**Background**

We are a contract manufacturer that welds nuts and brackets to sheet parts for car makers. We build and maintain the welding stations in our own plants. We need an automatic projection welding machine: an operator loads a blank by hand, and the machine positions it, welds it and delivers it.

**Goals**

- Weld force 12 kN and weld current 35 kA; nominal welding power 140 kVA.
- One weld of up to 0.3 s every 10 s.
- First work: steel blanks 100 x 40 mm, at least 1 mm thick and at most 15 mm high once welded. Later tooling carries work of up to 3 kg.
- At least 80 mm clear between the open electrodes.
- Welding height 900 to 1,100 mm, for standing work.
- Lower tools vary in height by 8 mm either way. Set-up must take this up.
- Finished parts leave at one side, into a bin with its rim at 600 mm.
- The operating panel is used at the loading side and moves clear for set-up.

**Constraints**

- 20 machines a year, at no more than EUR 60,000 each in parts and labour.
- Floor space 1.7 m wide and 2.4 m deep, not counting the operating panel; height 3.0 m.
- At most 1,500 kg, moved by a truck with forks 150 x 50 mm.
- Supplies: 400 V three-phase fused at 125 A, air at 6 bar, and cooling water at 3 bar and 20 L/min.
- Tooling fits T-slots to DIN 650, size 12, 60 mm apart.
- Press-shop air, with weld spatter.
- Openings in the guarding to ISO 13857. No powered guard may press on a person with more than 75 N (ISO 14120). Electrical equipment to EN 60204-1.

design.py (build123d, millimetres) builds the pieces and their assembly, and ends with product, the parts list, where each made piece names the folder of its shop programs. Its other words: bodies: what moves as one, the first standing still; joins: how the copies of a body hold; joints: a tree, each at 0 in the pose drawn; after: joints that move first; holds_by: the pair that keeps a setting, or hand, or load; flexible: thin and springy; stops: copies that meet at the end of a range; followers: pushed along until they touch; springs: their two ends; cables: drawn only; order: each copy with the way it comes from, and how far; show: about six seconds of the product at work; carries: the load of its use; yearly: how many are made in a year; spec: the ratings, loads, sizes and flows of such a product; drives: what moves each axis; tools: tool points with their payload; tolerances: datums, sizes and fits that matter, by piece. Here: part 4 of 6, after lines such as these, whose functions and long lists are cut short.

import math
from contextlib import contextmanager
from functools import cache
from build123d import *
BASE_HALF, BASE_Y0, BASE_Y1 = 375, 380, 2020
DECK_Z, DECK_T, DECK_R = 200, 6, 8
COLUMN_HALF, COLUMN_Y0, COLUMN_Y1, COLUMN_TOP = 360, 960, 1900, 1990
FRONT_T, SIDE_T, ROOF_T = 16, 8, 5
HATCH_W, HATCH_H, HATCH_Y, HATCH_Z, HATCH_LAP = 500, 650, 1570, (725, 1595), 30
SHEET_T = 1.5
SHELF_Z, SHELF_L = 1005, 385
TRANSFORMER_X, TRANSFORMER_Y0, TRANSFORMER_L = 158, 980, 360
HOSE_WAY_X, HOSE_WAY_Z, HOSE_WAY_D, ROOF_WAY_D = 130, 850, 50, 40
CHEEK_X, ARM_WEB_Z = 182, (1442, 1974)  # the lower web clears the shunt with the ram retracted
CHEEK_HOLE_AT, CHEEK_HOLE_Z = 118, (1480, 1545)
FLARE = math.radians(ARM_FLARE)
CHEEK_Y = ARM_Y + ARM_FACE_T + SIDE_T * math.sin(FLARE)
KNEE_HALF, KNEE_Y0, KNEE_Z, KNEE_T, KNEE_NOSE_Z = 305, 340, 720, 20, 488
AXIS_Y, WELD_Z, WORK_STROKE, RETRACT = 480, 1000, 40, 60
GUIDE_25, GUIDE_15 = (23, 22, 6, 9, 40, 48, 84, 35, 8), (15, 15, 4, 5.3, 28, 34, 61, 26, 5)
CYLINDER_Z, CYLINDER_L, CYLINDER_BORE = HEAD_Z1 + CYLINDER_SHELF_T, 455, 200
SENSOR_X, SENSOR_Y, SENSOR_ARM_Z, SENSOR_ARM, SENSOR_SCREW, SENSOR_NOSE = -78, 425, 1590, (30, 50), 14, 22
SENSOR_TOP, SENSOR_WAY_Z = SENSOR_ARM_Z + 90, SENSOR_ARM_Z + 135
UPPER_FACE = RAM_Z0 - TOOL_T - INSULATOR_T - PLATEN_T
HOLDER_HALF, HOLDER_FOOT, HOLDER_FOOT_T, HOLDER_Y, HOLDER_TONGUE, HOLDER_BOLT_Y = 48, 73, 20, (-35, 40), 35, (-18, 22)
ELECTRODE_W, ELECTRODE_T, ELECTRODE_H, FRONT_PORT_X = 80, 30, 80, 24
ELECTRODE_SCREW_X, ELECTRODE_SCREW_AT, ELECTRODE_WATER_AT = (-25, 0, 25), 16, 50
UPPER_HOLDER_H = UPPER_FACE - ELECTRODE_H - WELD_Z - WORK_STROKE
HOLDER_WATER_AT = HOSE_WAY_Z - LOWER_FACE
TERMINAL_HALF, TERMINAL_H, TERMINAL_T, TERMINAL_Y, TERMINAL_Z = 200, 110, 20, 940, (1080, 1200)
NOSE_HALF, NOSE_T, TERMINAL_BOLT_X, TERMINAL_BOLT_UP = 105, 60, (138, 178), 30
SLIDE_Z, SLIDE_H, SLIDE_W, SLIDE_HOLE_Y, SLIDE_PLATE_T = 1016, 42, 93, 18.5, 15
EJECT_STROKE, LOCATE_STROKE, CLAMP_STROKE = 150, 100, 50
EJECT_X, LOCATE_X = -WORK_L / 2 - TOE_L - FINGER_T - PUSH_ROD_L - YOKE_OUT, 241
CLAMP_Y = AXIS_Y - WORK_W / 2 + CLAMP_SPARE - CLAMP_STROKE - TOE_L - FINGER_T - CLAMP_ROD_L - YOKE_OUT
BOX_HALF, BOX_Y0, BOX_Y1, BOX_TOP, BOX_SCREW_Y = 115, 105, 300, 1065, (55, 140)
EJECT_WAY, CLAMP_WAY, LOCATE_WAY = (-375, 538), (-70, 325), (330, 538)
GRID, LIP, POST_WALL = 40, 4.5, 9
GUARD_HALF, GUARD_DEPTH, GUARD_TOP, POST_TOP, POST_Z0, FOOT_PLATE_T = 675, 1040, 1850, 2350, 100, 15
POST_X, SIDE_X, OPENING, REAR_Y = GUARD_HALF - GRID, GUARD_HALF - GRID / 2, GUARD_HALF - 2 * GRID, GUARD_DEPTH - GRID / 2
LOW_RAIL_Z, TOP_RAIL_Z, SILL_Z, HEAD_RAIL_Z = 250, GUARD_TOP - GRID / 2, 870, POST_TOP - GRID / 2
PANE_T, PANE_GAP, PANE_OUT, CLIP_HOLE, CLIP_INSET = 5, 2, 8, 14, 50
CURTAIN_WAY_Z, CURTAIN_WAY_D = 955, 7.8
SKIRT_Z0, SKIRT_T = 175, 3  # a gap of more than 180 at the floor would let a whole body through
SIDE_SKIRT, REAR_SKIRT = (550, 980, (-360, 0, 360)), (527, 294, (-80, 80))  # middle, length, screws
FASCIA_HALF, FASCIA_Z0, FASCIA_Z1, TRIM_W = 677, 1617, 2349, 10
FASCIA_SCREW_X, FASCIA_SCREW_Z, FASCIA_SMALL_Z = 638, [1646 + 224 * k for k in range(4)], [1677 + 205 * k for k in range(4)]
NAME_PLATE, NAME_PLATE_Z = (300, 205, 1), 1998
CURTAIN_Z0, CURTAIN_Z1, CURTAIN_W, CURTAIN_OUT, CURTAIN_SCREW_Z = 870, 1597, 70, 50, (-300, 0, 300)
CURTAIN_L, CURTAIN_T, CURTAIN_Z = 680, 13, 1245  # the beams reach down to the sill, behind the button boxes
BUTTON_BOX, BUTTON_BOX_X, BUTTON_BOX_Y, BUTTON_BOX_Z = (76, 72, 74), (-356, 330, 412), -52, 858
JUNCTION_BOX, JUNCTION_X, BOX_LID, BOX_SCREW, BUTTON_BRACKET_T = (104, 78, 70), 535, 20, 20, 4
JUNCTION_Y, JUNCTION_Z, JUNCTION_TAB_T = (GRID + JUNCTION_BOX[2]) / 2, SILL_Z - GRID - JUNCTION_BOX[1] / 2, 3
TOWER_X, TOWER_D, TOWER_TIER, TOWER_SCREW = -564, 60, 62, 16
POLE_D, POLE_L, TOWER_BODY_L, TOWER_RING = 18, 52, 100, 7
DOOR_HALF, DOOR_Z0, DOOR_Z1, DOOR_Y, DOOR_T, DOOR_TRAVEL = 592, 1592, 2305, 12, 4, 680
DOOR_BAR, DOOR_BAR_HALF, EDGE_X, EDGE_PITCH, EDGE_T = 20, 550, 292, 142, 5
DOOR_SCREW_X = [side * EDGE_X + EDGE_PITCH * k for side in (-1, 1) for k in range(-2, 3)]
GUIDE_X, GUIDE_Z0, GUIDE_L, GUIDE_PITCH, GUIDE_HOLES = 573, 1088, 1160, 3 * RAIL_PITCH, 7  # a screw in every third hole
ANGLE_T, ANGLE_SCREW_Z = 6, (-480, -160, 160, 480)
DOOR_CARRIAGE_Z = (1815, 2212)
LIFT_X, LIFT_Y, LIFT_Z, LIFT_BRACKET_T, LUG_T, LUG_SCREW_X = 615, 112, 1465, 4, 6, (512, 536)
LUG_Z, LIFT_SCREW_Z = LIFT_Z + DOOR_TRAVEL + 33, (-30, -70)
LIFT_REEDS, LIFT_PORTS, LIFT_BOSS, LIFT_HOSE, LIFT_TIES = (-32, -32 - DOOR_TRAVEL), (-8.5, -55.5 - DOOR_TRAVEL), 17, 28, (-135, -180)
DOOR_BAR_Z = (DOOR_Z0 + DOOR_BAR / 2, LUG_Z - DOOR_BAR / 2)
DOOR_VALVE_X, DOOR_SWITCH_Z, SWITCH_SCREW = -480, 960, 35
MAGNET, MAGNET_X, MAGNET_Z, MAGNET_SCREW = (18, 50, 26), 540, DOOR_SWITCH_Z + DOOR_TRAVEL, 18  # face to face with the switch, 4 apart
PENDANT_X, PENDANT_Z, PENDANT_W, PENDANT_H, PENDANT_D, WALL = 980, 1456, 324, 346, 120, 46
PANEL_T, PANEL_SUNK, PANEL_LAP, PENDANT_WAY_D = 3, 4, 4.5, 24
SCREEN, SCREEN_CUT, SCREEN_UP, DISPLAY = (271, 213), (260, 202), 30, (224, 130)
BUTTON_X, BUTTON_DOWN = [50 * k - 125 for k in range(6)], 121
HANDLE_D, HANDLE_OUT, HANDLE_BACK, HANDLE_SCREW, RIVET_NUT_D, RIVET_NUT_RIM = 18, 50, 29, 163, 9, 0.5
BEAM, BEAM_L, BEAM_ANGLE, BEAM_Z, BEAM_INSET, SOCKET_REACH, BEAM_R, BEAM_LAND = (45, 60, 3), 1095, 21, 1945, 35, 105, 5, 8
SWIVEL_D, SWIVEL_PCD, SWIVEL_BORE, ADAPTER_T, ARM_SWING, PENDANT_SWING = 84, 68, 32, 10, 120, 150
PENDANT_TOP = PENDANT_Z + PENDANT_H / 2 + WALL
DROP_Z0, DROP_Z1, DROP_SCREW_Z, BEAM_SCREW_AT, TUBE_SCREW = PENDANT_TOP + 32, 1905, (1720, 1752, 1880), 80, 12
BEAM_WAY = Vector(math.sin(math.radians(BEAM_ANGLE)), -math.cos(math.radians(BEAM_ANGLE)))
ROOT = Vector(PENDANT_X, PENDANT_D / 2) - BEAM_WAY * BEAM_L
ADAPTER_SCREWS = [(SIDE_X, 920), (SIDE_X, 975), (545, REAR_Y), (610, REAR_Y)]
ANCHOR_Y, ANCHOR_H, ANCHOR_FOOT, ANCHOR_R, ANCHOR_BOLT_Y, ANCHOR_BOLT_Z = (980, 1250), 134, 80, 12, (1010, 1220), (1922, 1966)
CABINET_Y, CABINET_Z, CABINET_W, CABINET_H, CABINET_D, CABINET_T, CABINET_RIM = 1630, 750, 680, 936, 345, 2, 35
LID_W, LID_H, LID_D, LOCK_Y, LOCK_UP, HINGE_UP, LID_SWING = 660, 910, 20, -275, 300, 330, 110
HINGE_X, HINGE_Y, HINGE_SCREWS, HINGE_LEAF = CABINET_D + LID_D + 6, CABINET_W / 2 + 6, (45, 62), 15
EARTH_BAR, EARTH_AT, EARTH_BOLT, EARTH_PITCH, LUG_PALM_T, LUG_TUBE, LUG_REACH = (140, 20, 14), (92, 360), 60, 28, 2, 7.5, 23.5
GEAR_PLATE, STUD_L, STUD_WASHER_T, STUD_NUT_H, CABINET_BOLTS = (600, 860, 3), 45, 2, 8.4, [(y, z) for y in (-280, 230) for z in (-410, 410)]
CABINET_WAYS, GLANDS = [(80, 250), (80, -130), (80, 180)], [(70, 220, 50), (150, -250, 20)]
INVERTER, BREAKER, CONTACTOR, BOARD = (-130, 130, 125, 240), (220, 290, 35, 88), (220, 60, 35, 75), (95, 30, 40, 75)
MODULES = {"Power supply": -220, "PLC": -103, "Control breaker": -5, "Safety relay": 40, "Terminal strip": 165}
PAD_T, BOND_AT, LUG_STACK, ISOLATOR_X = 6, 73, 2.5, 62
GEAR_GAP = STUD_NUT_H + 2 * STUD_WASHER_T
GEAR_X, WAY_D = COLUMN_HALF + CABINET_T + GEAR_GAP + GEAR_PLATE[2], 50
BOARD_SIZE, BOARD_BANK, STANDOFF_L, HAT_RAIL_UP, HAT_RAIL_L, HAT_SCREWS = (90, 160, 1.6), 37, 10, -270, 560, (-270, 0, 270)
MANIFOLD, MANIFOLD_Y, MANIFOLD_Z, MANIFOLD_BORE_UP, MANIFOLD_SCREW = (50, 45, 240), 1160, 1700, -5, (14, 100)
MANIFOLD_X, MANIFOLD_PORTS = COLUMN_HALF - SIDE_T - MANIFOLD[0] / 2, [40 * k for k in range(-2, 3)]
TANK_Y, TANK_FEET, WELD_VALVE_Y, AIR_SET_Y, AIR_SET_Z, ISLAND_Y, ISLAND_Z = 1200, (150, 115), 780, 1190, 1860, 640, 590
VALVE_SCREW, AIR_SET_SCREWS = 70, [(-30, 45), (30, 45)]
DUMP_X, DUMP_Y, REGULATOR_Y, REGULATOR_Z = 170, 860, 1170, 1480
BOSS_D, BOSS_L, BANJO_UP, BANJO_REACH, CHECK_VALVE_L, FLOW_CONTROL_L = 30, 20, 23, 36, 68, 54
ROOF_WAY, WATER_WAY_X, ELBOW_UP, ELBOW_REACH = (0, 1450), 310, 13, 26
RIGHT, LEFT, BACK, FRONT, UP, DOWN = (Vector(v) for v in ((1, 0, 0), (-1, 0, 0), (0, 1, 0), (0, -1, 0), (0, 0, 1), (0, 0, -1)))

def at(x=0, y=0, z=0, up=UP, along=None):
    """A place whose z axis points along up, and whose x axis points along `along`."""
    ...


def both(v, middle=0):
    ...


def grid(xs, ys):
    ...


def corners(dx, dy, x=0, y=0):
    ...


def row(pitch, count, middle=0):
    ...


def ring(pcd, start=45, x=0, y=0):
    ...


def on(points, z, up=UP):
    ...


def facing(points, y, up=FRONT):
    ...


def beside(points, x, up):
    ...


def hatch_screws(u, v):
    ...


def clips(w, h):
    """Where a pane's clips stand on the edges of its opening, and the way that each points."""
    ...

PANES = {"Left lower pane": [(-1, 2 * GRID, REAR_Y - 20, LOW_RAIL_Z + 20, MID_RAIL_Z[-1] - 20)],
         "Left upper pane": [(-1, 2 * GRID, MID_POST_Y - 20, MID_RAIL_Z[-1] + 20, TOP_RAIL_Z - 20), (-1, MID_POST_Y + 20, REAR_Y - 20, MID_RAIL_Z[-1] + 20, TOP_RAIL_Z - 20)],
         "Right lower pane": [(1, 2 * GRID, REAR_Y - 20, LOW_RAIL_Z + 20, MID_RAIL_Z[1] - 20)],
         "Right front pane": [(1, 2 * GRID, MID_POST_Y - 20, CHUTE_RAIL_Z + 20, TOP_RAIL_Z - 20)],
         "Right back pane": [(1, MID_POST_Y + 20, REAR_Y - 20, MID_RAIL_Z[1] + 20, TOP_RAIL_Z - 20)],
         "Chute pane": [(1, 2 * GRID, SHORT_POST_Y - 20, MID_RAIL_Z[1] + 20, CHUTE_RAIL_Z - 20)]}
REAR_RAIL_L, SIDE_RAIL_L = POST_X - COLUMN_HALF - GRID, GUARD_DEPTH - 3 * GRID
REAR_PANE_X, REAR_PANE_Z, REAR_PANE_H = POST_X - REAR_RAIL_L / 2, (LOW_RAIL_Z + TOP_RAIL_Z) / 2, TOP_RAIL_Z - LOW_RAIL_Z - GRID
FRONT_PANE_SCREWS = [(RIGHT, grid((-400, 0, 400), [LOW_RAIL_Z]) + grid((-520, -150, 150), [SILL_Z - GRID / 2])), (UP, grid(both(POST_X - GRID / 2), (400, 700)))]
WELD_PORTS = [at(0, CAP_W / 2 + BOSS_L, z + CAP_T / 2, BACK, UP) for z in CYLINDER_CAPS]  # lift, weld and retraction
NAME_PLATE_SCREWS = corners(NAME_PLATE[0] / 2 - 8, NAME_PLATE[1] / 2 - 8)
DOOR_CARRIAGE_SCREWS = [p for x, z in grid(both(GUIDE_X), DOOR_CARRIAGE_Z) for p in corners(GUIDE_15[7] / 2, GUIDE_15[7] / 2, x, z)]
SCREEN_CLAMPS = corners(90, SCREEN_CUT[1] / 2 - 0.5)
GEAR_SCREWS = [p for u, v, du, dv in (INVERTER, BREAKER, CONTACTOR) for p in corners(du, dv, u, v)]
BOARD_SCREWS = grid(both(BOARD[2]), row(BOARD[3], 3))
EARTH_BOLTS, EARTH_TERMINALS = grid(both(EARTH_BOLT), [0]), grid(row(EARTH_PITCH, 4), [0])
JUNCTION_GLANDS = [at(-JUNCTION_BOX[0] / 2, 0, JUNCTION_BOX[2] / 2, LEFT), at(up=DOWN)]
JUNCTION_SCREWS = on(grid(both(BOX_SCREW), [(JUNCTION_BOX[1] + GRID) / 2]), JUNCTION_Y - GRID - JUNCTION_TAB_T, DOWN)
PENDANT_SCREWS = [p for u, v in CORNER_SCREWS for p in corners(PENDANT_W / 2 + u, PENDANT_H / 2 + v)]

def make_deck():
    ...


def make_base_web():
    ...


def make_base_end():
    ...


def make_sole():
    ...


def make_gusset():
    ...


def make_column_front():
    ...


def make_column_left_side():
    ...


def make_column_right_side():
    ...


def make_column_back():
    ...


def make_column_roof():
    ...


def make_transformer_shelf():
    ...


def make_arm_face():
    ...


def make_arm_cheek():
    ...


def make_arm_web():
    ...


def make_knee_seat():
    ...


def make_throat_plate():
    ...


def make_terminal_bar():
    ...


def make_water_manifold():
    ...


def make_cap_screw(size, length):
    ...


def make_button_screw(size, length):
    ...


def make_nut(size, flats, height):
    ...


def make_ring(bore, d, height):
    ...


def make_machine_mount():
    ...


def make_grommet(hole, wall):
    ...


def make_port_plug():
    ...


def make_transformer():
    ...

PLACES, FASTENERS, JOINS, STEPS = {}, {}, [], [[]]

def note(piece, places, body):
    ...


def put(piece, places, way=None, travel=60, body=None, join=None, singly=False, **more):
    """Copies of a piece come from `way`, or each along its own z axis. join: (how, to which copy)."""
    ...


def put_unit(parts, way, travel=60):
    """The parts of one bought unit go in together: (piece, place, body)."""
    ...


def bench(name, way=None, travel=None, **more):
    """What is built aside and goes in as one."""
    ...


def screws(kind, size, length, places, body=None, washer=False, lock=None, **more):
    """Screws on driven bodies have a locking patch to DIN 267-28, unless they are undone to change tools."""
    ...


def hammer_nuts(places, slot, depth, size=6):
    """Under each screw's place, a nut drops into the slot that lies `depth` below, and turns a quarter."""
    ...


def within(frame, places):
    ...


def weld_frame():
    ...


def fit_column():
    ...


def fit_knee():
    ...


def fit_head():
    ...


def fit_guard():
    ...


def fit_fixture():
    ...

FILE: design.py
def fit_door():
    z = GUIDE_Z0 + GUIDE_L / 2
    for side in (-1, 1):
        bolts = hammer_nuts(beside(grid([1.5 * GRID], [z + v for v in ANGLE_SCREW_Z]), side * (OPENING - ANGLE_T), LEFT * side), UP, ANGLE_T)
        put("Guide angle", at(side * OPENING, GRID, z, DOWN * side, LEFT * side), LEFT * side)
        screws("Button", 6, 16, bolts)
        x = side * GUIDE_X
        put("Door rail", at(x, GRID, z, FRONT, UP))
        screws("Cap", 4, 16, facing(grid([x], row(GUIDE_PITCH, GUIDE_HOLES, z)), GRID - GUIDE_15[1] + GUIDE_15[3]))
        for h in DOOR_CARRIAGE_Z[::-1]:
            put("Door carriage", at(x, GRID, h, FRONT, UP), DOWN, h - GUIDE_Z0 + 50, "door")
        bracket = at(side * LIFT_X, 2 * GRID, LIFT_Z)
        bolts = hammer_nuts(within(bracket, facing(grid([0], LIFT_SCREW_Z), LIFT_BRACKET_T, BACK)), UP, LIFT_BRACKET_T)
        put("Lift bracket", bracket, BACK)
        screws("Button", 6, 12, bolts, path=[[0, 80, 0], [200 * side, 0, 0]], lock=True)
        nose = at(side * LIFT_X, LIFT_Y, LIFT_Z)
        put_unit([("Door cylinder", nose, "frame"), ("Door piston", nose, "door")], DOWN, 740)
        put("Door check valve", nose * at(0, LIFT_BOSS, LIFT_PORTS[1], BACK, UP), travel=15)
        for v in LIFT_TIES:
            tie = note("Cable tie", [nose * Pos(0, 0, v)], None)
            STEPS[-1].append({"put": tie, "in_place": "tied"})
            JOINS.append([*tie, f"Door cylinder-{1 + (side > 0)}", "tie"])
        put("Cylinder nut", nose * Pos(0, 0, LIFT_BRACKET_T), travel=740)
        put("Rod nut", at(side * LIFT_X, LIFT_Y, LUG_Z, DOWN), UP, 30, "door")
    face, bar_y = DOOR_Y - DOOR_T, DOOR_Y + DOOR_BAR / 2
    with bench("door", FRONT, 60):
        put("Door skin", at(0, DOOR_Y, DOOR_Z0, FRONT), body="door")
        put("Door bar", [at(0, bar_y, h) for h in DOOR_BAR_Z], BACK, body="door")
        put("Door edge", facing(grid(both(EDGE_X), DOOR_BAR_Z[:1]), face), body="door")
        screws("Button", 4, 16, facing(grid(DOOR_SCREW_X[1:-1], DOOR_BAR_Z[:1]), face - EDGE_T), "door")
        screws("Button", 4, 10, facing(grid(both(DOOR_SCREW_X[-1]), DOOR_BAR_Z[:1]), face - EDGE_T), "door")
        screws("Button", 4, 12, facing(grid(DOOR_SCREW_X[1:-1], DOOR_BAR_Z[1:]), face), "door")
        magnet = at(MAGNET_X, DOOR_Y, MAGNET_Z, BACK)
        put("Door magnet", magnet, body="door")
        screws("Cap", 4, 30, within(magnet, on(grid([0], both(MAGNET_SCREW)), MAGNET[2])), "door")
    screws("Button", 4, 8, facing(DOOR_CARRIAGE_SCREWS, face), "door")
    for side in (-1, 1):
        put("Door lug", at(side * LIFT_X, LIFT_Y, LUG_Z + LUG_T * (side < 0), UP * side, RIGHT * side), UP, 30, "door")
        screws("Cap", 6, 18, on([(side * x, bar_y) for x in LUG_SCREW_X], LUG_Z + LUG_T), "door")
        put("Rod nut", at(side * LIFT_X, LIFT_Y, LUG_Z + LUG_T), travel=20, body="door")
    switch = at(OPENING, GRID / 2, DOOR_SWITCH_Z, LEFT)
    bolts = hammer_nuts(within(switch, on(grid([0], both(SWITCH_SCREW)), 6)), UP, 6)
    put("Door switch", switch)
    screws("Button", 6, 16, bolts)


def fit_panes():
    openings = [(name, at(side * SIDE_X, (y0 + y1) / 2, (z0 + z1) / 2, RIGHT * side), y1 - y0, z1 - z0) for name in PANES for side, y0, y1, z0, z1 in PANES[name]]
    openings += [("Rear pane", at(x, REAR_Y, REAR_PANE_Z, BACK), REAR_RAIL_L, REAR_PANE_H) for x in both(REAR_PANE_X)]
    spots = [[frame * at(u, v, 0, Vector(way), UP) for u, v, way in clips(w, h)] for _, frame, w, h in openings]
    for spot in sum(spots, []):
        put("Pane clip", spot, travel=10, join=("clamp", profile_under(Plane(spot))), turn={"at": list(spot.position), "axis": list(Plane(spot).z_dir), "angle": 90})
    for (name, frame, _, _), lot in zip(openings, spots):
        put(name, frame * at(z=PANE_OUT), travel=30)
        screws("Button", 5, 16, [spot * at(PANE_OUT + PANE_T, 0, CLIP_HOLE, RIGHT) for spot in lot])


def profile_under(clip):
    """The post or rail that a clip stands on."""
    axes = {f"{name}-{k + 1}": Plane(p) for name, places in PLACES.items() if name.endswith(("post", "rail")) for k, p in enumerate(places)}
    local = {name: plane.to_local_coords(clip.origin) for name, plane in axes.items() if abs(plane.z_dir.dot(clip.y_dir)) > 0.9}
    return min(local, key=lambda name: math.hypot(local[name].X, local[name].Y, min(local[name].Z, 0)))


def fit_button(place, name, body, shrouded=False, turn=0):
    if shrouded:
        put("Stop shroud", place * Rot(0, 0, -45), body=body)
    seat = place * Pos(0, 0, 2 * shrouded)
    put(name + " body", seat, travel=120, body=body)
    put("Ring nut", place * at(z=-PANEL_T, up=DOWN), body=body)
    put(name + " head", seat * Pos(0, 0, 9) * Rot(0, 0, turn), body=body)


def fit_front():
    big, small = facing(grid(both(FASCIA_SCREW_X), FASCIA_SCREW_Z), -SHEET_T), facing(grid(both(SIDE_X), FASCIA_SMALL_Z), -SHEET_T)
    hammer_nuts(small, UP, SHEET_T, 4)
    with bench("fascia", FRONT, 60):
        put("Fascia", at(0, 0, FASCIA_Z0, FRONT))
        z = (FASCIA_Z0 + FASCIA_Z1) / 2
        put("Long trim", [at(0, 0, FASCIA_Z1, FRONT), at(0, 0, FASCIA_Z0, FRONT, LEFT)], join=("glue", "Fascia-1"))
        put("Short trim", [at(FASCIA_HALF, 0, z, FRONT, DOWN), at(-FASCIA_HALF, 0, z, FRONT, UP)], join=("glue", "Fascia-1"))
        plate = at(0, -SHEET_T, NAME_PLATE_Z, FRONT)
        put("Name plate", plate)
        screws("Button", 3, 6, within(plate, on(NAME_PLATE_SCREWS, NAME_PLATE[2])), lock=True)
        put("Nut M3", within(plate, on(NAME_PLATE_SCREWS, -SHEET_T, DOWN)), travel=10)
    screws("Button", 6, 12, big, lock=True)
    screws("Button", 4, 12, small, lock=True)
    z = (CURTAIN_Z0 + CURTAIN_Z1) / 2
    for side in (-1, 1):
        unit = at(side * (POST_X - GRID / 2), 0, CURTAIN_Z, FRONT)
        bolts = hammer_nuts(within(unit, on(grid([0], both(CURTAIN_L / 2 + 12)), 3)), UP, 3)
        put("Cable bush", at(side * (POST_X - GRID / 2), 2 * GRID, CURTAIN_WAY_Z, FRONT), travel=90, join=("press", f"{'Left' if side < 0 else 'Right'} front post-1"))
        put("Light curtain", unit)
        screws("Button", 6, 12, bolts)
        cover = at(side * GUARD_HALF, 0, z, UP * side, RIGHT * side)
        bolts = hammer_nuts(within(cover, beside(grid([1.5 * GRID], CURTAIN_SCREW_Z), SHEET_T, RIGHT)), UP, SHEET_T)
        put("Curtain cover", cover, FRONT, 90)
        screws("Button", 6, 12, bolts, lock=True)
    for x, cap in zip(BUTTON_BOX_X, ("Start button", "Start button", "Emergency stop")):
        bolts = hammer_nuts(facing(grid(both(BOX_SCREW, x), [SILL_Z + GRID / 2]), -BUTTON_BRACKET_T), RIGHT, BUTTON_BRACKET_T)
        put("Button bracket", at(x, 0, BUTTON_BOX_Z), FRONT)
        screws("Button", 6, 12, bolts)
        box = at(x, BUTTON_BOX_Y, BUTTON_BOX_Z)
        put("Button box", box)
        screws("Button", 4, 8, within(box, on(grid(both(BOX_SCREW), [0]), 3)))
        put("Gland M12", box * at(z=-BUTTON_BRACKET_T, up=DOWN), travel=15)
        with bench(f"button lid {x}", UP, 60):
            lid = box * Pos(0, 0, BUTTON_BOX[2])
            put("Button box lid", lid)
            fit_button(lid, cap, "frame", cap == "Emergency stop")
    box = at(JUNCTION_X, JUNCTION_Y, JUNCTION_Z, FRONT)
    bolts = hammer_nuts(within(box, JUNCTION_SCREWS), RIGHT, JUNCTION_TAB_T)
    put("Junction box", box, BACK)
    screws("Button", 6, 12, bolts)
    put("Gland M20", within(box, JUNCTION_GLANDS), travel=15)
    put("Junction box lid", box * Pos(0, 0, JUNCTION_BOX[2]))
    valve = at(DOOR_VALVE_X, GRID / 2, SILL_Z - GRID, DOWN)
    bolts = hammer_nuts(within(valve, on(grid(both(BOX_SCREW), [0]), 35)), RIGHT, 35)
    put("Door valve", valve)
    screws("Cap", 6, 45, bolts)
    foot = at(TOWER_X, GRID / 2, POST_TOP)
    bolts = hammer_nuts(within(foot, on(grid(both(TOWER_SCREW), [0]), 3)), RIGHT, 3)
    put("Tower foot", foot)
    screws("Button", 6, 12, bolts)
    put("Tower body", foot * Pos(0, 0, POLE_L) * Rot(0, 0, 50))
    for k, colour in enumerate(("Green", "Amber", "Red")):
        put("Tower ring", foot * Pos(0, 0, POLE_L + TOWER_BODY_L + k * TOWER_TIER))
        put(colour + " lens", foot * Pos(0, 0, POLE_L + TOWER_BODY_L + TOWER_RING + k * TOWER_TIER))
    put("Tower ring", foot * Pos(0, 0, POLE_L + TOWER_BODY_L + 3 * TOWER_TIER))
    for side in (-1, 1):
        beside_rail = at(side * GUARD_HALF, SIDE_SKIRT[0], LOW_RAIL_Z, RIGHT * side, BACK * side)
        behind_rail = at(side * REAR_SKIRT[0], GUARD_DEPTH, LOW_RAIL_Z, BACK, LEFT)
        for name, place, spots, slot in (("Side skirt", beside_rail, SIDE_SKIRT[2], BACK), ("Rear skirt", behind_rail, REAR_SKIRT[2], RIGHT)):
            bolts = hammer_nuts(within(place, on(grid(spots, [0]), SKIRT_T)), slot, SKIRT_T)
            put(name, place)
            screws("Button", 6, 12, bolts)
    # The front pane comes off to reach the knee's bolts, and where forks enter from the front
    bolts = [p for slot, spots in FRONT_PANE_SCREWS for p in hammer_nuts(facing(spots, -PANE_T), slot, PANE_T)]
    put("Front pane", at(0, 0, SKIRT_Z0, FRONT))
    screws("Button", 6, 16, bolts, washer=True)


SHELL_BOND = at(COLUMN_HALF + HINGE_X - BOND_AT, CABINET_Y + CABINET_W / 2 - CABINET_T - PAD_T, CABINET_Z + HINGE_UP - HINGE_LEAF, FRONT)
LID_BOND = at(COLUMN_HALF + CABINET_D + LID_D - CABINET_T - PAD_T, CABINET_Y + HINGE_Y - BOND_AT, CABINET_Z + HINGE_UP + HINGE_LEAF, LEFT)


def fit_bond(place, body):
    put("Earth lug", place, travel=80, body=body)
    put("Bonding screw", place * Pos(0, 0, LUG_STACK), travel=80, body=body)


def fit_cabinet():
    box, t = at(COLUMN_HALF, CABINET_Y, CABINET_Z), CABINET_T
    # The shell hangs on four studs, locked in the column's wall, by nuts of its own; the gear plate follows on the same studs
    studs = within(box, beside(CABINET_BOLTS, t, RIGHT))
    put("Cabinet stud", [p * Pos(0, 0, STUD_L - t - SIDE_T - 2) for p in studs])
    with bench("cabinet", RIGHT, 60):
        put("Cabinet shell", box)
        put("Hinge pad", within(box, facing(grid([HINGE_X], both(HINGE_UP, -HINGE_LEAF)), CABINET_W / 2 - t)), travel=80, join=("weld", "Cabinet shell-1"))
        fit_bond(SHELL_BOND, "frame")
        put("Wall grommet", within(box, beside(CABINET_WAYS, t, RIGHT)), travel=360, join=("snap", "Cabinet shell-1"))
        put("Cabinet roof", box * at(z=CABINET_H / 2), join=("weld", "Cabinet shell-1"))
        put("Cabinet floor", box * at(z=-CABINET_H / 2, up=DOWN), join=("weld", "Cabinet shell-1"))
    for name, out in (("Washer M10", 0), ("Nut M10", STUD_WASHER_T), ("Washer M10", STUD_WASHER_T + STUD_NUT_H)):
        put(name, [p * Pos(0, 0, out) for p in studs], travel=360)
    plate = box * at(t + GEAR_GAP, up=RIGHT)
    face = plate * Pos(0, 0, GEAR_PLATE[2])
    with bench("control gear", RIGHT, 360):
        put("Gear plate", plate)
        put("Plate grommet", within(face, on(CABINET_WAYS, 0)), travel=10, join=("snap", "Gear plate-1"))
        put("Rivet nut", within(face, on(GEAR_SCREWS + grid(HAT_SCREWS, [HAT_RAIL_UP]), 0)), travel=20, join=("crimp", "Gear plate-1"))
        rims = face * Pos(0, 0, RIVET_NUT_RIM)
        for name, gear in (("Weld inverter", INVERTER), ("Breaker", BREAKER), ("Contactor", CONTACTOR)):
            put(name, rims * Pos(*gear[:2]))
        screws("Button", 6, 16, within(rims, on(GEAR_SCREWS, 4)))
        bar = face * Pos(*EARTH_AT)
        put("Earth bar", bar, travel=20)
        screws("Cap", 6, 25, within(bar, on(EARTH_BOLTS, EARTH_BAR[2])))
        put("Lock nut M6", within(bar, on(EARTH_BOLTS, -GEAR_PLATE[2], DOWN)), travel=20)
        lugs = [bar * at(u, v, EARTH_BAR[2], UP, way) for (u, v), way in zip(EARTH_TERMINALS, (FRONT, FRONT, BACK, BACK))]
        put("Cable lug", lugs, travel=20)
        put("Spring washer M8", [p * Pos(0, 0, LUG_PALM_T) for p in lugs], travel=20)
        screws("Cap", 8, 16, [p * Pos(0, 0, LUG_PALM_T + 2) for p in lugs])
        board = face * Pos(*BOARD[:2])
        put("Standoff", within(board, on(BOARD_SCREWS, 0)), travel=10)
        put("Valve board", board * Pos(0, 0, STANDOFF_L), travel=280)
        screws("Button", 3, 6, within(board, on(BOARD_SCREWS, STANDOFF_L + BOARD_SIZE[2])))
        put("Hat section", rims * Pos(0, HAT_RAIL_UP))
        screws("Button", 6, 12, within(rims, on(grid(HAT_SCREWS, [HAT_RAIL_UP]), 1)))
        for name, u in MODULES.items():
            put(name, rims * Pos(u, HAT_RAIL_UP), travel=20, join=("snap", "Hat section-1"))
    put("Washer M10", within(face, on(CABINET_BOLTS, 0)), travel=30)
    put("Lock nut M10", within(face, on(CABINET_BOLTS, STUD_WASHER_T)), travel=30)
    handle = box * at(ISOLATOR_X, CABINET_W / 2, BREAKER[1], BACK)
    put("Ring nut", handle * at(z=-t, up=DOWN), path=[[0, -48, 0], [350, 0, 0]])
    put("Isolator handle", handle, travel=90)
    for u, v, size in GLANDS:
        put(f"Gland M{size}", box * at(u, v, CABINET_H / 2 + t), travel=15)
        put(f"Gland nut M{size}", box * at(u, v, CABINET_H / 2, DOWN), path=[[0, 0, -45], [350, 0, 0]])
    lid = box * at(CABINET_D + LID_D, up=RIGHT)
    with bench("cabinet door", path=[[0, 25, 0], [90, 0, 0]]):
        put("Cabinet door", lid, body="cabinet door")
        put("Hinge pad", within(lid, on(grid([HINGE_Y], both(HINGE_UP, HINGE_LEAF)), -t, DOWN)), body="cabinet door", join=("weld", "Cabinet door-1"))
        fit_bond(LID_BOND, "cabinet door")
        put("Cabinet gasket", lid, LEFT, body="cabinet door", join=("glue", "Cabinet door-1"))
        for z, lock in zip(both(LOCK_UP), ("lower lock", "upper lock")):
            seat = lid * Pos(LOCK_Y, z)
            put_unit([("Lock housing", seat, "cabinet door"), ("Lock knob", seat, lock)], RIGHT)
            put("Ring nut", seat * at(z=-t, up=DOWN), body="cabinet door")
            put("Lock tongue", seat * Pos(0, 0, -LID_D - t), LEFT, 10, lock)
    for z in both(HINGE_UP):
        pin = box * Pos(HINGE_X, HINGE_Y, z)
        put_unit([("Hinge base", pin, "frame"), ("Hinge leaf", pin, "cabinet door")], RIGHT, 90)
        screws("Button", 5, 12, within(pin, facing(grid([-u for u in HINGE_SCREWS], [-HINGE_LEAF]), -2, BACK)))
        screws("Button", 5, 12, within(pin, beside(grid([-u for u in HINGE_SCREWS], [HINGE_LEAF]), -2, RIGHT)), "cabinet door")


def build_pendant():
    face, body = at(PENDANT_X, 0, PENDANT_Z, FRONT), "pendant"

    def wall(name, out, way):
        reach = (PENDANT_W if out.X else PENDANT_H) / 2
        put(name, at(*(face.position + out * reach), out.cross(BACK), out), way, 30, body)

    def corner(sx, sz, turn):
        put("Pendant corner", face * Pos(sx * PENDANT_W / 2, sz * PENDANT_H / 2) * Rot(0, 0, turn), RIGHT * sx, 30, body)

    wall("Pendant floor", DOWN, UP)
    corner(-1, -1, 180)
    corner(1, -1, 270)
    wall("Pendant side", LEFT, UP)
    wall("Pendant side", RIGHT, UP)
    put("Pendant panel", face * Pos(0, 0, -PANEL_SUNK - PANEL_T), UP, 370, body)
    with bench("pendant top", UP, 40):
        wall("Pendant roof", UP, UP)
        corner(1, 1, 0)
        corner(-1, 1, 90)
        top = at(PENDANT_X, PENDANT_D / 2, PENDANT_TOP)
        put("Pendant bush", top * Pos(0, 0, -WALL), body=body, join=("press", "Pendant roof-1"))
        put_unit([("Coupling flange", top, body), ("Pendant coupling", top * Rot(0, 0, BEAM_ANGLE - 90), "arm")], UP)
        screws("Button", 6, 12, within(top, on(ring(SWIVEL_PCD), -3, DOWN)), body, path=[[0, 0, -80]], lock=True)
    panel = face * Pos(0, 0, -PANEL_SUNK)
    put_unit([(name, panel * Pos(0, SCREEN_UP), body) for name in ("Touch panel", "Touch glass")], FRONT)
    JOINS.append(["Touch glass-1", "Touch panel-1", "glue"])
    for x, y in SCREEN_CLAMPS:
        put("Touch panel clamp", panel * at(x, SCREEN_UP + y, 0, UP, RIGHT * y), body=body, join=("clamp", "Touch panel-1"), path=[[0, 0, math.copysign(5, y)], [0, 130, 0]])
    for x, cap, turn in zip(BUTTON_X, ("Green button", "Amber button", "Selector", "Selector", "White button", "Emergency stop"), (0, 0, 45, -45, 0, 0)):
        fit_button(panel * Pos(x, -BUTTON_DOWN), cap, body, turn=turn)
    put("Pendant back", face * at(z=-PENDANT_D, up=DOWN), body=body)
    screws("Button", 4, 16, within(face, on(PENDANT_SCREWS, -PENDANT_D - 2, DOWN)), body)
    for out in (LEFT, RIGHT):
        root = Vector(PENDANT_X, HANDLE_BACK, PENDANT_Z) + out * (PENDANT_W / 2 + WALL)
        brackets = [at(*(root + up * HANDLE_SCREW), up, out) for up in (UP, DOWN)]
        put("Rivet nut", [b * at(up=RIGHT) for b in brackets], travel=20, body=body, join=("crimp", f"Pendant side-{1 + (out.X > 0)}"))
        with bench(f"handle {out.X:.0f}", out, 30):
            put("Handle bar", at(*(root + out * HANDLE_OUT)), body=body)
            put("Handle bracket", brackets, travel=25, body=body)
        screws("Cap", 6, 30, [b * at(20, up=RIGHT) for b in brackets], body)


def fit_pendant():
    bolts = hammer_nuts(on(ADAPTER_SCREWS[:2], GUARD_TOP + ADAPTER_T), BACK, ADAPTER_T) + hammer_nuts(on(ADAPTER_SCREWS[2:], GUARD_TOP + ADAPTER_T), RIGHT, ADAPTER_T)
    put("Swivel plate", at(ROOT.X, ROOT.Y, GUARD_TOP))
    screws("Cap", 10, 25, beside(grid(ANCHOR_BOLT_Y, ANCHOR_BOLT_Z), COLUMN_HALF + ADAPTER_T, RIGHT), washer=True, lock=True)
    screws("Button", 6, 20, bolts, lock=True)
    arm, out = at(ROOT.X, ROOT.Y, 0, UP, BEAM_WAY), BEAM[1] / 2 + 6
    foot = arm * Pos(0, 0, GUARD_TOP + ADAPTER_T)
    put_unit([("Swivel flange", foot, "frame"), ("Arm swivel", foot, "arm")], UP)
    screws("Button", 6, 20, within(arm, on(ring(SWIVEL_PCD), GUARD_TOP, DOWN)), lock=True)
    put("Arm beam", arm * at(BEAM_INSET, 0, BEAM_Z, RIGHT, UP), travel=80, body="arm")
    put("Arm elbow", arm * Pos(BEAM_L, 0, BEAM_Z), BEAM_WAY, 80, "arm")
    screws("Button", 5, 16, within(arm, on(grid((BEAM_SCREW_AT, BEAM_L - BEAM_SCREW_AT), both(TUBE_SCREW)), BEAM_Z + out)), "arm", lock=True)
    put("Drop tube", arm * Pos(BEAM_L, 0, DROP_Z0), DOWN, 70, "arm")
    with bench("pendant", DOWN, 70):
        build_pendant()
    screws("Button", 5, 16, within(arm, beside(grid(both(TUBE_SCREW), DROP_SCREW_Z), BEAM_L + out, RIGHT)), "arm", lock=True)


def fit_services():
    tank = at(0, TANK_Y, COLUMN_TOP + ROOF_T)
    put("Air reservoir", tank)
    screws("Cap", 8, 20, within(tank, on(corners(*TANK_FEET), 5)), lock=True)
    put("Nut M8", within(tank, on(corners(*TANK_FEET), -ROOF_T, DOWN)), path=[[0, 0, -150], [0, 950, 0]])
    for name, x, y in (("Weld valves", 0, WELD_VALVE_Y), ("Dump valve", DUMP_X, DUMP_Y)):
        valves = at(x, y, ARM_WEB_Z[1] + DECK_T)
        put(name, valves)
        screws("Cap", 6, 16, within(valves, on(grid(both(VALVE_SCREW), [0]), 8)))
    for name, y, z in (("Air set", AIR_SET_Y, AIR_SET_Z), ("Weld regulator", REGULATOR_Y, REGULATOR_Z)):
        air = at(-COLUMN_HALF, y, z, LEFT, FRONT)
        put(name, air)
        screws("Button", 6, 12, within(air, on(AIR_SET_SCREWS, 4)))
    hatches = beside(grid([HATCH_Y], HATCH_Z), -COLUMN_HALF, LEFT) + [at(COLUMN_HALF, HATCH_Y, HATCH_Z[1], RIGHT)] + facing(grid([0], HATCH_Z), COLUMN_Y1 + ROOF_T, BACK)
    put("Service cover", hatches, travel=20, singly=True)
    screws("Button", 5, 8, [p for hatch in hatches for p in within(hatch, on(hatch_screws(0, 0), SHEET_T))], lock=True)


for stage in (weld_frame, fit_column, fit_knee, fit_head, fit_guard, fit_fixture, fit_door, fit_panes, fit_front, fit_cabinet, fit_pendant, fit_services):
    stage()


# ---------------------------------------------------------------- Cables and hoses

def carrier(point):
    """Near the fixture, cables are tied to the knee."""
    x, y, z = point
    return "knee" if 500 < z < BOX_TOP and 150 < y < 720 and (abs(x) < 400 or z > SLIDE_Z) else "frame"


def laid(d, colour, *corners, bodies=()):
    """A cable along straight runs, with bends of a little over three diameters. bodies: those of its first corners."""
    points, bodies = [Vector(c) for c in corners], [*bodies, *(carrier(c) for c in corners[len(bodies):])]
    ways = [(b - a).normalized() for a, b in zip(points, points[1:])]
    through = [(bodies[0], points[0], ways[0])]
    for k, (a, b) in enumerate(zip(ways, ways[1:]), 1):
        back = 3.2 * d * math.tan(math.radians(a.get_angle(b)) / 2) + 1
        through += [(bodies[k], points[k] - a * back, a), (bodies[k], points[k] + b * back, b)]
    through.append((bodies[len(ways)], points[-1], ways[-1]))
    return {"d": d, "finish": colour, "through": [[body, list(p), list(way)] for body, p, way in through]}


def hung(cable, *points, end, moving=0):
    """The cable goes on in a free loop, and arrives along `end`; its last `moving` points ride on the ram."""
    points = [Vector(p) for p in (cable["through"][-1][1], *points)]
    ways = [(b - a).normalized() for a, b in zip(points, points[2:])] + [end]
    cable["through"] += [["ram" if k >= len(ways) - moving else carrier(p), list(p), list(way)] for k, (p, way) in enumerate(zip(points[1:], ways))]
    return cable


POWER_WAY, SIGNAL_WAY, COOLING_WAY = (Vector(COLUMN_HALF, CABINET_Y + y, CABINET_Z + z) for y, z in CABINET_WAYS)
PANEL_END, PLC_END, STRIPPED = Vector(PENDANT_X, 36, 1500), Vector(420, 1490, 530), 6  # the pendant cable's ends, and how far before them its cores part
BLUE, RED, EARTH, MAINS, CORD = "#123c9c rubber", "#b8141e rubber", "#7fb000 plastic", "black plastic", "dark grey plastic"


def power_cables():
    x, y, roof = COLUMN_HALF + GLANDS[0][0], CABINET_Y + GLANDS[0][1], CABINET_Z + CABINET_H / 2
    inverter, frame, cabinet, supply = ((lug * Pos(LUG_REACH, 0, LUG_TUBE / 2)).position for lug in PLACES["Cable lug"])
    yield laid(32, MAINS, (x, BASE_Y1, 1400), (x, y, 1400), (x, y, 1118))
    yield laid(8, EARTH, supply, supply + UP * 40, (x, y - 16, roof - 40))  # the earth core, where it leaves the mains cable
    yield laid(8, EARTH, inverter, inverter + DOWN * 35, inverter + (0, -40, -35))
    way = POWER_WAY + BACK * 17.5
    yield laid(8, EARTH, frame, frame + DOWN * 16, way + (68, 0, 43), way + RIGHT * 68, way + LEFT * 250, way + (-COLUMN_HALF, 0, 20), (0, 1500, 1012), (0, TRANSFORMER_Y0 + TRANSFORMER_L + 6, 1012))
    z, shell, lid = TERMINAL_Z[0] + TERMINAL_BOLT_UP, SHELL_BOND.position + FRONT * 7, LID_BOND.position + LEFT * 7
    yield laid(8, EARTH, (0, TERMINAL_Y + 9, z), *[(0, TRANSFORMER_Y0 + TRANSFORMER_L, h) for h in (z, SHELF_Z + 9)])
    yield laid(6, EARTH, cabinet, cabinet + UP * 25, (shell.X, cabinet.Y, cabinet.Z + 25), shell + FRONT * 60, shell)
    yield laid(6, EARTH, lid, lid + LEFT * 25, lid + (-25, -20, -150), shell + (-15, -25, -120), shell + FRONT * 25, shell, bodies=["cabinet door"] * 2)
    for k in (-1, 0, 1):
        yield laid(10, MAINS, (420, y + 30 * k, 962), (420, y + 30 * k, 875))
        yield laid(10, MAINS, (450, y + 30 * k, 745), (450, y + 30 * k, 580 - 14 * k), (450, 1580 - 30 * k, 580 - 14 * k), (450, 1580 - 30 * k, 650))
    for lane, level in corners(7.5, 7.5):
        x, y, z = math.copysign(TRANSFORMER_X, level) - lane, POWER_WAY.Y + lane, POWER_WAY.Z + level
        yield laid(14, MAINS, (470 + lane, 1640, z), (470 + lane, y, z), (x, y, z), (x, 1520, 1185), (x, TRANSFORMER_Y0 + TRANSFORMER_L + 40, 1185))


def cabinet_wiring():
    def wire(d, out, *points):
        """A cable on the gear plate, `out` above it."""
        return laid(d, CORD, *[(GEAR_X + out, CABINET_Y + u, CABINET_Z + v) for u, v in points])

    def under(d, out, drop, a, b):
        """From one module's lower terminals to another's."""
        (u0, h0), (u1, h1) = a, b
        return wire(d, out, (u0, HAT_RAIL_UP - h0), (u0, HAT_RAIL_UP - drop), (u1, HAT_RAIL_UP - drop), (u1, HAT_RAIL_UP - h1))

    supply, plc, fuse, safety, terminals = MODULES.values()
    top, (u, v), (w, h) = HAT_RAIL_UP + 50, BOARD[:2], BOARD_SIZE[:2]
    yield wire(6, 23, (260, 212), (260, 180), (302, 180), (302, -370), (fuse + 9, -370), (fuse + 9, HAT_RAIL_UP - 44))  # main breaker to control breaker
    yield under(6, 23, 108, (fuse - 9, 44), (supply - 15, 62))
    for out, module in ((55, (plc - 50, 50)), (45, (safety - 10, 50)), (34, (terminals + 40, 50))):
        yield under(5, out, 95, (supply + 15, 62), module)
    yield under(8, 23, 82, (terminals - 35, 50), (plc + 35, 50))  # sensors to the PLC
    yield under(5, 13, 75, (terminals - 65, 50), (safety + 10, 50))  # stop circuit
    fork, relay = PLC_END + UP * STRIPPED, Vector(PLC_END.X, CABINET_Y + safety - 15, CABINET_Z + top)
    yield laid(4, CORD, fork, PLC_END + (0, 40, 30), relay + UP * 30, relay)  # the pendant's stop button, out of the pendant cable
    yield wire(5, 21, (safety - 15, top), (safety - 15, v + h / 2 + 22), (u - 16, v + h / 2 + 22), (u - 16, v + h / 2 - 4))  # safe 24 V to the board
    yield wire(5, 53, (safety + 10, top), (safety + 10, -60), (180, -60), (180, -5))  # contactor coil
    yield wire(6, 33, (plc - 15, top), (plc - 15, -100))  # weld start and end
    yield wire(5, 33, (supply, HAT_RAIL_UP + 62), (supply, -100))  # the weld controller's own 24 V
    yield wire(5, 36, (safety - 2, top), (safety - 2, -140), (0, -140), (0, -100))  # its safe enable
    coils, lane, low = terminals + 70, supply - 42, HAT_RAIL_UP - 120
    yield wire(5, 45, (coils, HAT_RAIL_UP - 50), (coils, low), (lane, low), (lane, -100))  # its current coils, screened
    for k, level in enumerate(both(BOARD_BANK, v)):
        yield wire(5, 15, (plc + 60 - 7 * k, top), (plc + 60 - 7 * k, top + 30 + 7 * k), (25 - 7 * k, top + 30 + 7 * k), (25 - 7 * k, level), (u - w / 2 + 4, level))
        yield wire(5, 15, (u + w / 2 - 4, level), (u + w / 2 + 16 + 6 * k, level), (u + w / 2 + 16 + 6 * k, top))


def slide_ways():
    """For each slide: the way from below the table to its top, and the two ports that are reached from there."""
    top = SLIDE_Z + SLIDE_H / 2 + 8
    yield [(*EJECT_WAY, 800), (*EJECT_WAY, top)], [(EJECT_X - u, AXIS_Y + 42, top) for u in (20, EJECT_STROKE + 20)]
    yield [(-330, CLAMP_WAY[1], 830), (*CLAMP_WAY, 830), (*CLAMP_WAY, top)], [(-42, CLAMP_Y - u, top) for u in (20, CLAMP_STROKE + 20)]
    yield [(-300, 622, 820), (LOCATE_WAY[0], 622, 820), (*LOCATE_WAY, 900), (*LOCATE_WAY, top)], [(LOCATE_X + u, AXIS_Y - 30, top) for u in (20, LOCATE_STROKE + 20)]

def signal_cables():
    def under_table(side, lane):
        return [(side * HOSE_WAY_X + 7 * lane, y, HOSE_WAY_Z) for y in (780, 1300)]

    def over_roof(lane):
        return [(ROOF_WAY[0] + 7 * lane, ROOF_WAY[1] + 7, z) for z in (2030, 900)]

    ejector, clamp, locator = ([Vector(p) + (0, 6, 8) for p in way[::-1]] for way, _ in slide_ways())
    top, z, slot = SLIDE_Z + SLIDE_H / 2 + 3, MANIFOLD_Z + MANIFOLD_BORE_UP, POST_X - GRID / 2
    runs = [
        [(slot, 0, CURTAIN_WAY_Z), (slot, 101, CURTAIN_WAY_Z), (555, 101, CURTAIN_WAY_Z), (555, 101, 840), (320, 110, 840), (320, 620, 790), *under_table(1, 2)],  # curtain receiver
        [(-slot, 0, CURTAIN_WAY_Z), (-slot, 101, CURTAIN_WAY_Z), (-570, 101, CURTAIN_WAY_Z), (-570, 101, 850), (-215, 110, 850), (-215, 620, 850), *under_table(-1, -0.5)],  # curtain sender
        [(570, GRID, DOOR_SWITCH_Z), (570, 110, DOOR_SWITCH_Z), (570, 110, 850), (312, 104, 850), (312, 620, 790), *under_table(1, 1)],  # door switch
        [(DOOR_VALVE_X + 50, 28, 785), (DOOR_VALVE_X + 50, 70, 785), (-205, 120, 850), (-205, 620, 850), *under_table(-1, 0.5)],  # door valve
        [*[(x - LIFT_X, LIFT_Y - 17, LIFT_Z + LIFT_REEDS[1] - 6) for x in (5, 72)], (72 - LIFT_X, LIFT_Y, 860), (-195, LIFT_Y, 860), (-195, 620, 850), *under_table(-1, 1.5)],  # door reed switches
        [(-355, ISLAND_Y, ISLAND_Z + 80), (-355, ISLAND_Y, 760), *under_table(-1, -2.5)],  # fixture valves
        [(EJECT_X - 20, AXIS_Y, top), *ejector, (-300, 680, 800), *under_table(-1, -1.5)],  # reed switches of the ejector
        [(JUNCTION_X, JUNCTION_Y - 3, JUNCTION_Z), (JUNCTION_X, 140, JUNCTION_Z), (300, 140, JUNCTION_Z), (300, 620, 780), *under_table(1, 0)],  # start and stop buttons
        [(0, CLAMP_Y - 20, top), *clamp[:2], (-185, 318, 840), (-185, 620, 850), *under_table(-1, 2.5)],
        [(LOCATE_X + 20, AXIS_Y, top), *locator[:2], (LOCATE_WAY[0], 660, 850), *under_table(1, -1)],
        [(SENSOR_X, SENSOR_Y, SENSOR_TOP), (SENSOR_X, SENSOR_Y, SENSOR_WAY_Z), (SENSOR_X, 1470, SENSOR_WAY_Z), (SENSOR_X, 1470, 900)],  # displacement sensor
        [(25, WELD_VALVE_Y + 80, 2040), (25, 1020, 2040), (300, 1040, 2005), (300, 1400, 2005), *over_roof(0.5)],  # weld valves
        [(DUMP_X + 30, DUMP_Y + 80, 2040), (DUMP_X + 30, 1000, 2040), (308, 1030, 2005), (308, 1408, 2005), *over_roof(1.5)],  # dump valve
        [(TOWER_X, 20, POST_TOP + POLE_L + 14), (TOWER_X, 20, POST_TOP + 14), (TOWER_X, 110, POST_TOP + 14), (-SIDE_X, 110, 2300), (-SIDE_X, 110, GUARD_TOP + 4),
         (-SIDE_X, REAR_Y, GUARD_TOP + 4), (-370, REAR_Y, GUARD_TOP + 4), (-370, REAR_Y, 2015), (-300, 1400, 2005), *over_roof(-1.5)],  # tower
        [(-397, AIR_SET_Y + 55, AIR_SET_Z + 25), (-397, AIR_SET_Y + 55, 2030), (-250, 1420, 2030), *over_roof(-0.5)],  # pressure switch
        [(-MANIFOLD_X, 1316, z - 35), (-MANIFOLD_X, 1316, 1500), (-290, 1480, 1300), (-290, 1480, 800)],  # flow switch
        [(MANIFOLD_X, 1316, z - 55), (MANIFOLD_X, 1316, 1500), (290, 1480, 1300), (290, 1480, 800)],  # water valve
        *([(x, TRANSFORMER_Y0 + TRANSFORMER_L + 40, 1150), (x, 1480, 1150), (x, 1480, 800)] for x in both(TRANSFORMER_X - 35)),  # thermostats and current coils
    ]
    for k, run in enumerate(runs):
        a, b = 7 * (k % 5 - 2), 7 * (k // 5 - 1.5)
        way, y = SIGNAL_WAY + (0, -a, b), 1725 + 8 * k
        yield laid(6, CORD, *run, way + (a - 110, -130, 0), way + (a - 110, 0, 0), way + (55 + b, 0, 0), (405, y, 560), (405, y, 530))
    for x, (dy, dz) in zip(BUTTON_BOX_X, ((3, -1.5), (-3, -1.5), (0, 3))):
        yield laid(4, CORD, (x, BUTTON_BOX_Y, BUTTON_BOX_Z + 27), (x, BUTTON_BOX_Y, 824), (x, 20 + dy, 818), *([(400, 20 + dy, 822)] if x < 400 else []),
                   (435, 20 + dy, JUNCTION_Z + dz), (JUNCTION_X - 49, 20 + dy, JUNCTION_Z + dz))
    x, y, z = COLUMN_HALF + GLANDS[1][0], CABINET_Y + GLANDS[1][1], BEAM_Z - 3
    yield laid(11, CORD, PANEL_END, (PENDANT_X, 85, PANEL_END.Z), (PENDANT_X, PENDANT_D / 2, 1610), (PENDANT_X, PENDANT_D / 2, z), ROOT + UP * z, ROOT + UP * 1700,
               (x, y, 1400), (x, y, 1180), (x, 1325, 1125), (x, 1325, PLC_END.Z + 60), PLC_END + UP * 60, PLC_END, bodies=["pendant"] * 3 + ["arm"] * 2)
    for u in BUTTON_X:
        lead = [(PENDANT_X + u, y, PENDANT_Z - z) for y, z in ((52, BUTTON_DOWN), (80, BUTTON_DOWN), (80, 50), (PANEL_END.Y, 50))]
        if u == BUTTON_X[-1]:  # both channels of the stop button pass the touch panel by, into the pendant cable
            lead[2:] = (PENDANT_X + u, 80, PANEL_END.Z), PANEL_END + BACK * STRIPPED
        yield laid(4, CORD, *lead, bodies=["pendant"] * 4)


def links():
    """Short leads from a block's cable to its further coils and reed switches."""
    def hoop(a, b, out):
        return laid(4, CORD, a, Vector(a) + out * 20, Vector(b) + out * 20, b)

    yield hoop(*[(x, WELD_VALVE_Y + 80, 2025) for x in both(25)], BACK)
    yield hoop(*[(x, 30, 785) for x in both(44, DOOR_VALVE_X)], BACK)
    for y in both(30, ISLAND_Y):
        yield hoop((-345, y, ISLAND_Z + 80), (-345, ISLAND_Y, ISLAND_Z + 80), UP)
    for name, stroke in (("Ejector", EJECT_STROKE), ("Clamp", CLAMP_STROKE), ("Locator", LOCATE_STROKE)):
        yield laid(3, CORD, *[(PLACES[name + " cylinder"][0] * Pos(u, 0, SLIDE_H / 2 + 2)).position for u in (-31, -9 - stroke)])
    upper, lower = ([(x - LIFT_X, LIFT_Y - 17, LIFT_Z + z) for x in (5, 62)] for z in LIFT_REEDS)
    yield laid(4, CORD, *upper, *lower[::-1])


def water_hoses():
    cooled, x, y = WELD_Z - ELECTRODE_H + ELECTRODE_WATER_AT, -HOLDER_HALF - ELBOW_UP, AXIS_Y - ELECTRODE_T / 2 - ELBOW_UP
    yield laid(10, BLUE, (x, AXIS_Y, HOSE_WAY_Z + 12), (x, AXIS_Y, HOSE_WAY_Z + 40), (x, y, cooled), (FRONT_PORT_X - 12, y, cooled))
    for side, colour in ((1, BLUE), (-1, RED)):
        def p(x, y, z):
            return Vector(side * x, y, z)

        x, z, out = COLUMN_HALF - SIDE_T - MANIFOLD[0] - ELBOW_UP, MANIFOLD_Z + MANIFOLD_BORE_UP, p(math.cos(FLARE), -math.sin(FLARE), 0)
        ports = [p(x, MANIFOLD_Y + y, z - 12) for y in MANIFOLD_PORTS]
        yield laid(25, colour, p(WATER_WAY_X, BASE_Y1, z), p(WATER_WAY_X, 1700, z), p(MANIFOLD_X, 1500, z), p(MANIFOLD_X, MANIFOLD_Y + MANIFOLD[2] / 2 + 90, z))  # water main
        tight = 25 * (side < 0)
        loops = ([p(295 - tight, 680, 1370), p(255 - tight, 620, 1220 + 2 * tight), p(130, 575, 1150 + tight), p(HOLDER_HALF + ELBOW_UP, AXIS_Y + ELBOW_REACH, UPPER_FACE - HOLDER_WATER_AT)],
                 [p(315 - tight / 2, 680, 1400), p(275 - tight, 610, 1225 + 2 * tight), p(125, 575, 1115 + tight), p(ELECTRODE_W / 2 + ELBOW_UP, AXIS_Y + ELBOW_REACH, UPPER_FACE - UPPER_HOLDER_H - ELECTRODE_WATER_AT)])
        for port, height, loop in zip(ports[1::-1], CHEEK_HOLE_Z, loops):
            hole = p(CHEEK_X + CHEEK_HOLE_AT * math.sin(FLARE), CHEEK_Y + CHEEK_HOLE_AT * math.cos(FLARE), height)
            yield hung(laid(10, colour, port, p(x, port.Y, height), p(170, 1020, height), hole - out * 75, hole + out * 14), *loop, end=FRONT, moving=2)
        # The lower branch runs in at the holder and out at the electrode
        z, (half, level) = HOSE_WAY_Z + 13, (HOLDER_HALF, HOSE_WAY_Z) if side > 0 else (ELECTRODE_W / 2, cooled)
        yield laid(10, colour, ports[2], p(x, ports[2].Y, 1400), p(270, 1420, 1300), p(270, 1420, z), p(HOSE_WAY_X, 1200, z), p(HOSE_WAY_X, 700, z),
                   p(half + ELBOW_UP, 570, level), p(half + ELBOW_UP, AXIS_Y + 12, level))
        yield laid(10, colour, ports[3], p(x, ports[3].Y, 1430), p(198, 1430, 1330), p(198, 1430, SHELF_Z + 60), p(198, 1365, SHELF_Z + 60))
        way = COOLING_WAY + UP * 10 * side
        yield laid(10, colour, ports[4], p(x, ports[4].Y, 1460), p(240, 1780, 1300), p(240, 1780, way.Z), way + LEFT * 50, way + RIGHT * 100, (460, 1640, way.Z))
    yield laid(10, BLUE, *[(x, y, SHELF_Z + 60) for x, y in ((118, 1365), (118, 1420), (-118, 1420), (-118, 1365))])


def air_hoses():
    x, tank, valves = -COLUMN_HALF - 37, COLUMN_TOP + ROOF_T + 120, ARM_WEB_Z[1] + DECK_T
    yield laid(16, BLUE, (x, BASE_Y1, AIR_SET_Z), (x, AIR_SET_Y + 70, AIR_SET_Z))
    yield laid(16, BLUE, (x, AIR_SET_Y - 70, AIR_SET_Z), (x, 1060, AIR_SET_Z), (x, 1060, tank), (x, TANK_Y, tank), (-265, TANK_Y, tank))
    level, main, (ahead, behind) = valves + 22, DUMP_Y + 20, both(100, REGULATOR_Y)
    yield laid(16, BLUE, (265, TANK_Y, tank), (350, TANK_Y, tank), (350, main, level), (DUMP_X + 60, main, level))
    yield laid(16, BLUE, (DUMP_X - 60, main, level), (x - 75, main, level), (x - 75, behind, level), (x - 75, behind, 1800), (x, behind, 1640),
               (x, behind, REGULATOR_Z), (x, REGULATOR_Y + 40, REGULATOR_Z))
    yield laid(16, BLUE, (x, REGULATOR_Y - 40, REGULATOR_Z), (x, ahead, REGULATOR_Z), (x, ahead, 1640), (x - 38, ahead, 1780), (x - 38, ahead, level + 24),
               (x - 38, WELD_VALVE_Y - 20, level + 24), (-250, WELD_VALVE_Y - 20, level), (-60, WELD_VALVE_Y - 20, level))
    lift, weld, retraction = (port.position for port in within(at(0, AXIS_Y, CYLINDER_Z), WELD_PORTS))
    ends = [[port + (0, BANJO_UP, BANJO_REACH + h) for h in (50, 0)] for port in (lift, weld)] + [[retraction + BACK * 40, retraction]]
    for (u, v), end in zip(((-25, -15), (-25, 15), (25, 0)), ends):
        yield laid(12, BLUE, *[(u, WELD_VALVE_Y + v, h) for h in (valves + 75, end[0].Z)], *end)
    gallery, pilot = Vector(0, WELD_VALVE_Y - 35, level), lift + BACK * CHECK_VALVE_L
    yield laid(4, BLUE, gallery, gallery + FRONT * 25, pilot + BACK * 25, pilot)  # the block's supply pilots the check valve
    drop, z = (ROOF_WAY[0], ROOF_WAY[1] - 7), HOSE_WAY_Z - 13
    feed = laid(12, BLUE, (DUMP_X - 60, DUMP_Y - 15, level), (-200, DUMP_Y - 15, level), (-320, DUMP_Y - 15, level + 28), (-320, drop[1], 2045), (*drop, 2045), (*drop, z), (-HOSE_WAY_X, 1200, z), (-HOSE_WAY_X, 820, z))
    yield hung(feed, (-350, 600, 770), (-430, 450, 705), (-452, 450, 630), (-375, 480, 578), (-324, ISLAND_Y - 60, ISLAND_Z - 20), end=BACK)
    drop, z = (ROOF_WAY[0] - 10.5, ROOF_WAY[1] - 4), HOSE_WAY_Z - 10
    feed = laid(8, BLUE, (x, AIR_SET_Y - 55, AIR_SET_Z + 25), (x, AIR_SET_Y - 55, 2060), (x, drop[1], 2060), (*drop, 2060), (*drop, z), *[(-HOSE_WAY_X - 11, y, z) for y in (1200, 820)])
    yield hung(feed, (-362, 606, 772), (-442, 456, 708), (-464, 456, 626), (-380, 486, 565), (-324, ISLAND_Y - 60, ISLAND_Z - 31), end=BACK)  # the door's air
    for k, (way, ports) in enumerate(slide_ways()):
        for side, port in zip((1, -1), ports):
            start = Vector(-KNEE_HALF - 58, ISLAND_Y + 30 * (k - 1), ISLAND_Z + 12 * side)
            out = start + LEFT * (32 - 4 * side)
            yield laid(6, RED, start, out, (out.X, out.Y, 740), *[Vector(p) + (4 * side, 0, 0) for p in way], port)
    for k in (0, 1):
        valve = laid(6, RED, (DOOR_VALVE_X + 25 * k, 31, 802), (DOOR_VALVE_X + 25 * k, 40, 802))
        yield hung(valve, (-435 + 12 * k, 150, 715 + 15 * k), (-455 + 7 * k, 250, 595), (-445, 440, 608 + 7 * k), (-324, ISLAND_Y - 60, ISLAND_Z + 12 + 12 * k), end=BACK)
    for side in (-1, 1):
        y, z, (upper, lower) = LIFT_Y + LIFT_HOSE, 820, (LIFT_Z + v for v in LIFT_PORTS)
        for k, port in enumerate((upper - 5.5, lower + 18)):
            x = DOOR_VALVE_X + side * (10 + 10 * k)
            yield laid(6, RED, (x, 31, z), (x, y, z + 12 - 12 * k), (side * LIFT_X, y, z + 12 - 12 * k), (side * LIFT_X, y, port))
        # The closing line pilots the check valve
        yield laid(4, RED, *[(side * LIFT_X, v, h) for v, h in ((y + 3, z + 50), (y + 45, z + 50), (y + 45, lower), (LIFT_Y + LIFT_BOSS + 38, lower))])


def copies(name, piece):
    return [place * piece for place in PLACES[name]]


if __name__ == "__main__":
    assembly = Compound(children=[
        *copies("Deck", make_deck()),  # Deck
        *copies("Base web", make_base_web()),  # Base web
        *copies("Base end", make_base_end()),  # Base end
        *copies("Sole", make_sole()),  # Sole
        *copies("Column front", make_column_front()),  # Column front
        *copies("Column left side", make_column_left_side()),  # Column left side
        *copies("Column right side", make_column_right_side()),  # Column right side
        *copies("Transformer shelf", make_transformer_shelf()),  # Transformer shelf
        *copies("Column back", make_column_back()),  # Column back
        *copies("Column roof", make_column_roof()),  # Column roof
        *copies("Gusset", make_gusset()),  # Gusset
        *copies("Arm web", make_arm_web()),  # Arm web
        *copies("Arm cheek", make_arm_cheek()),  # Arm cheek
        *copies("Arm face", make_arm_face()),  # Arm face
        *copies("Knee seat", make_knee_seat()),  # Knee seat
        *copies("Machine mount", make_machine_mount()),  # Machine mount
        *copies("Nut M16", make_nut(16, 24, 14.8)),  # Nut M16
        *copies("Column grommet", make_grommet(ROOF_WAY_D, ROOF_T)),  # Column grommet
        *copies("Throat grommet", make_grommet(HOSE_WAY_D, FRONT_T)),  # Throat grommet
        *copies("Hose grommet", make_grommet(25, SIDE_T)),  # Hose grommet
        *copies("Throat plate", make_throat_plate()),  # Throat plate
        *copies("Washer M6", make_ring(6.4, 18, 1.6)),  # Washer M6
        *copies("Button screw M6x20", make_button_screw(6, 20)),  # Button screw M6x20
        *copies("Transformer", make_transformer()),  # Transformer
        *copies("Washer M8", make_ring(8.4, 16, 1.6)),  # Washer M8
        *copies("Cap screw M8x20", make_cap_screw(8, 20)),  # Cap screw M8x20
        *copies("Cap screw M8x12", make_cap_screw(8, 12)),  # Cap screw M8x12
        *copies("Terminal bar", make_terminal_bar()),  # Terminal bar
        *copies("Cap screw M8x16", make_cap_screw(8, 16)),  # Cap screw M8x16
        *copies("Washer M10", make_ring(10.5, 20, 2)),  # Washer M10
        *copies("Cap screw M10x40", make_cap_screw(10, 40)),  # Cap screw M10x40
        *copies("Water manifold", make_water_manifold()),  # Water manifold
        *copies("Port plug", make_port_plug()),  # Port plug
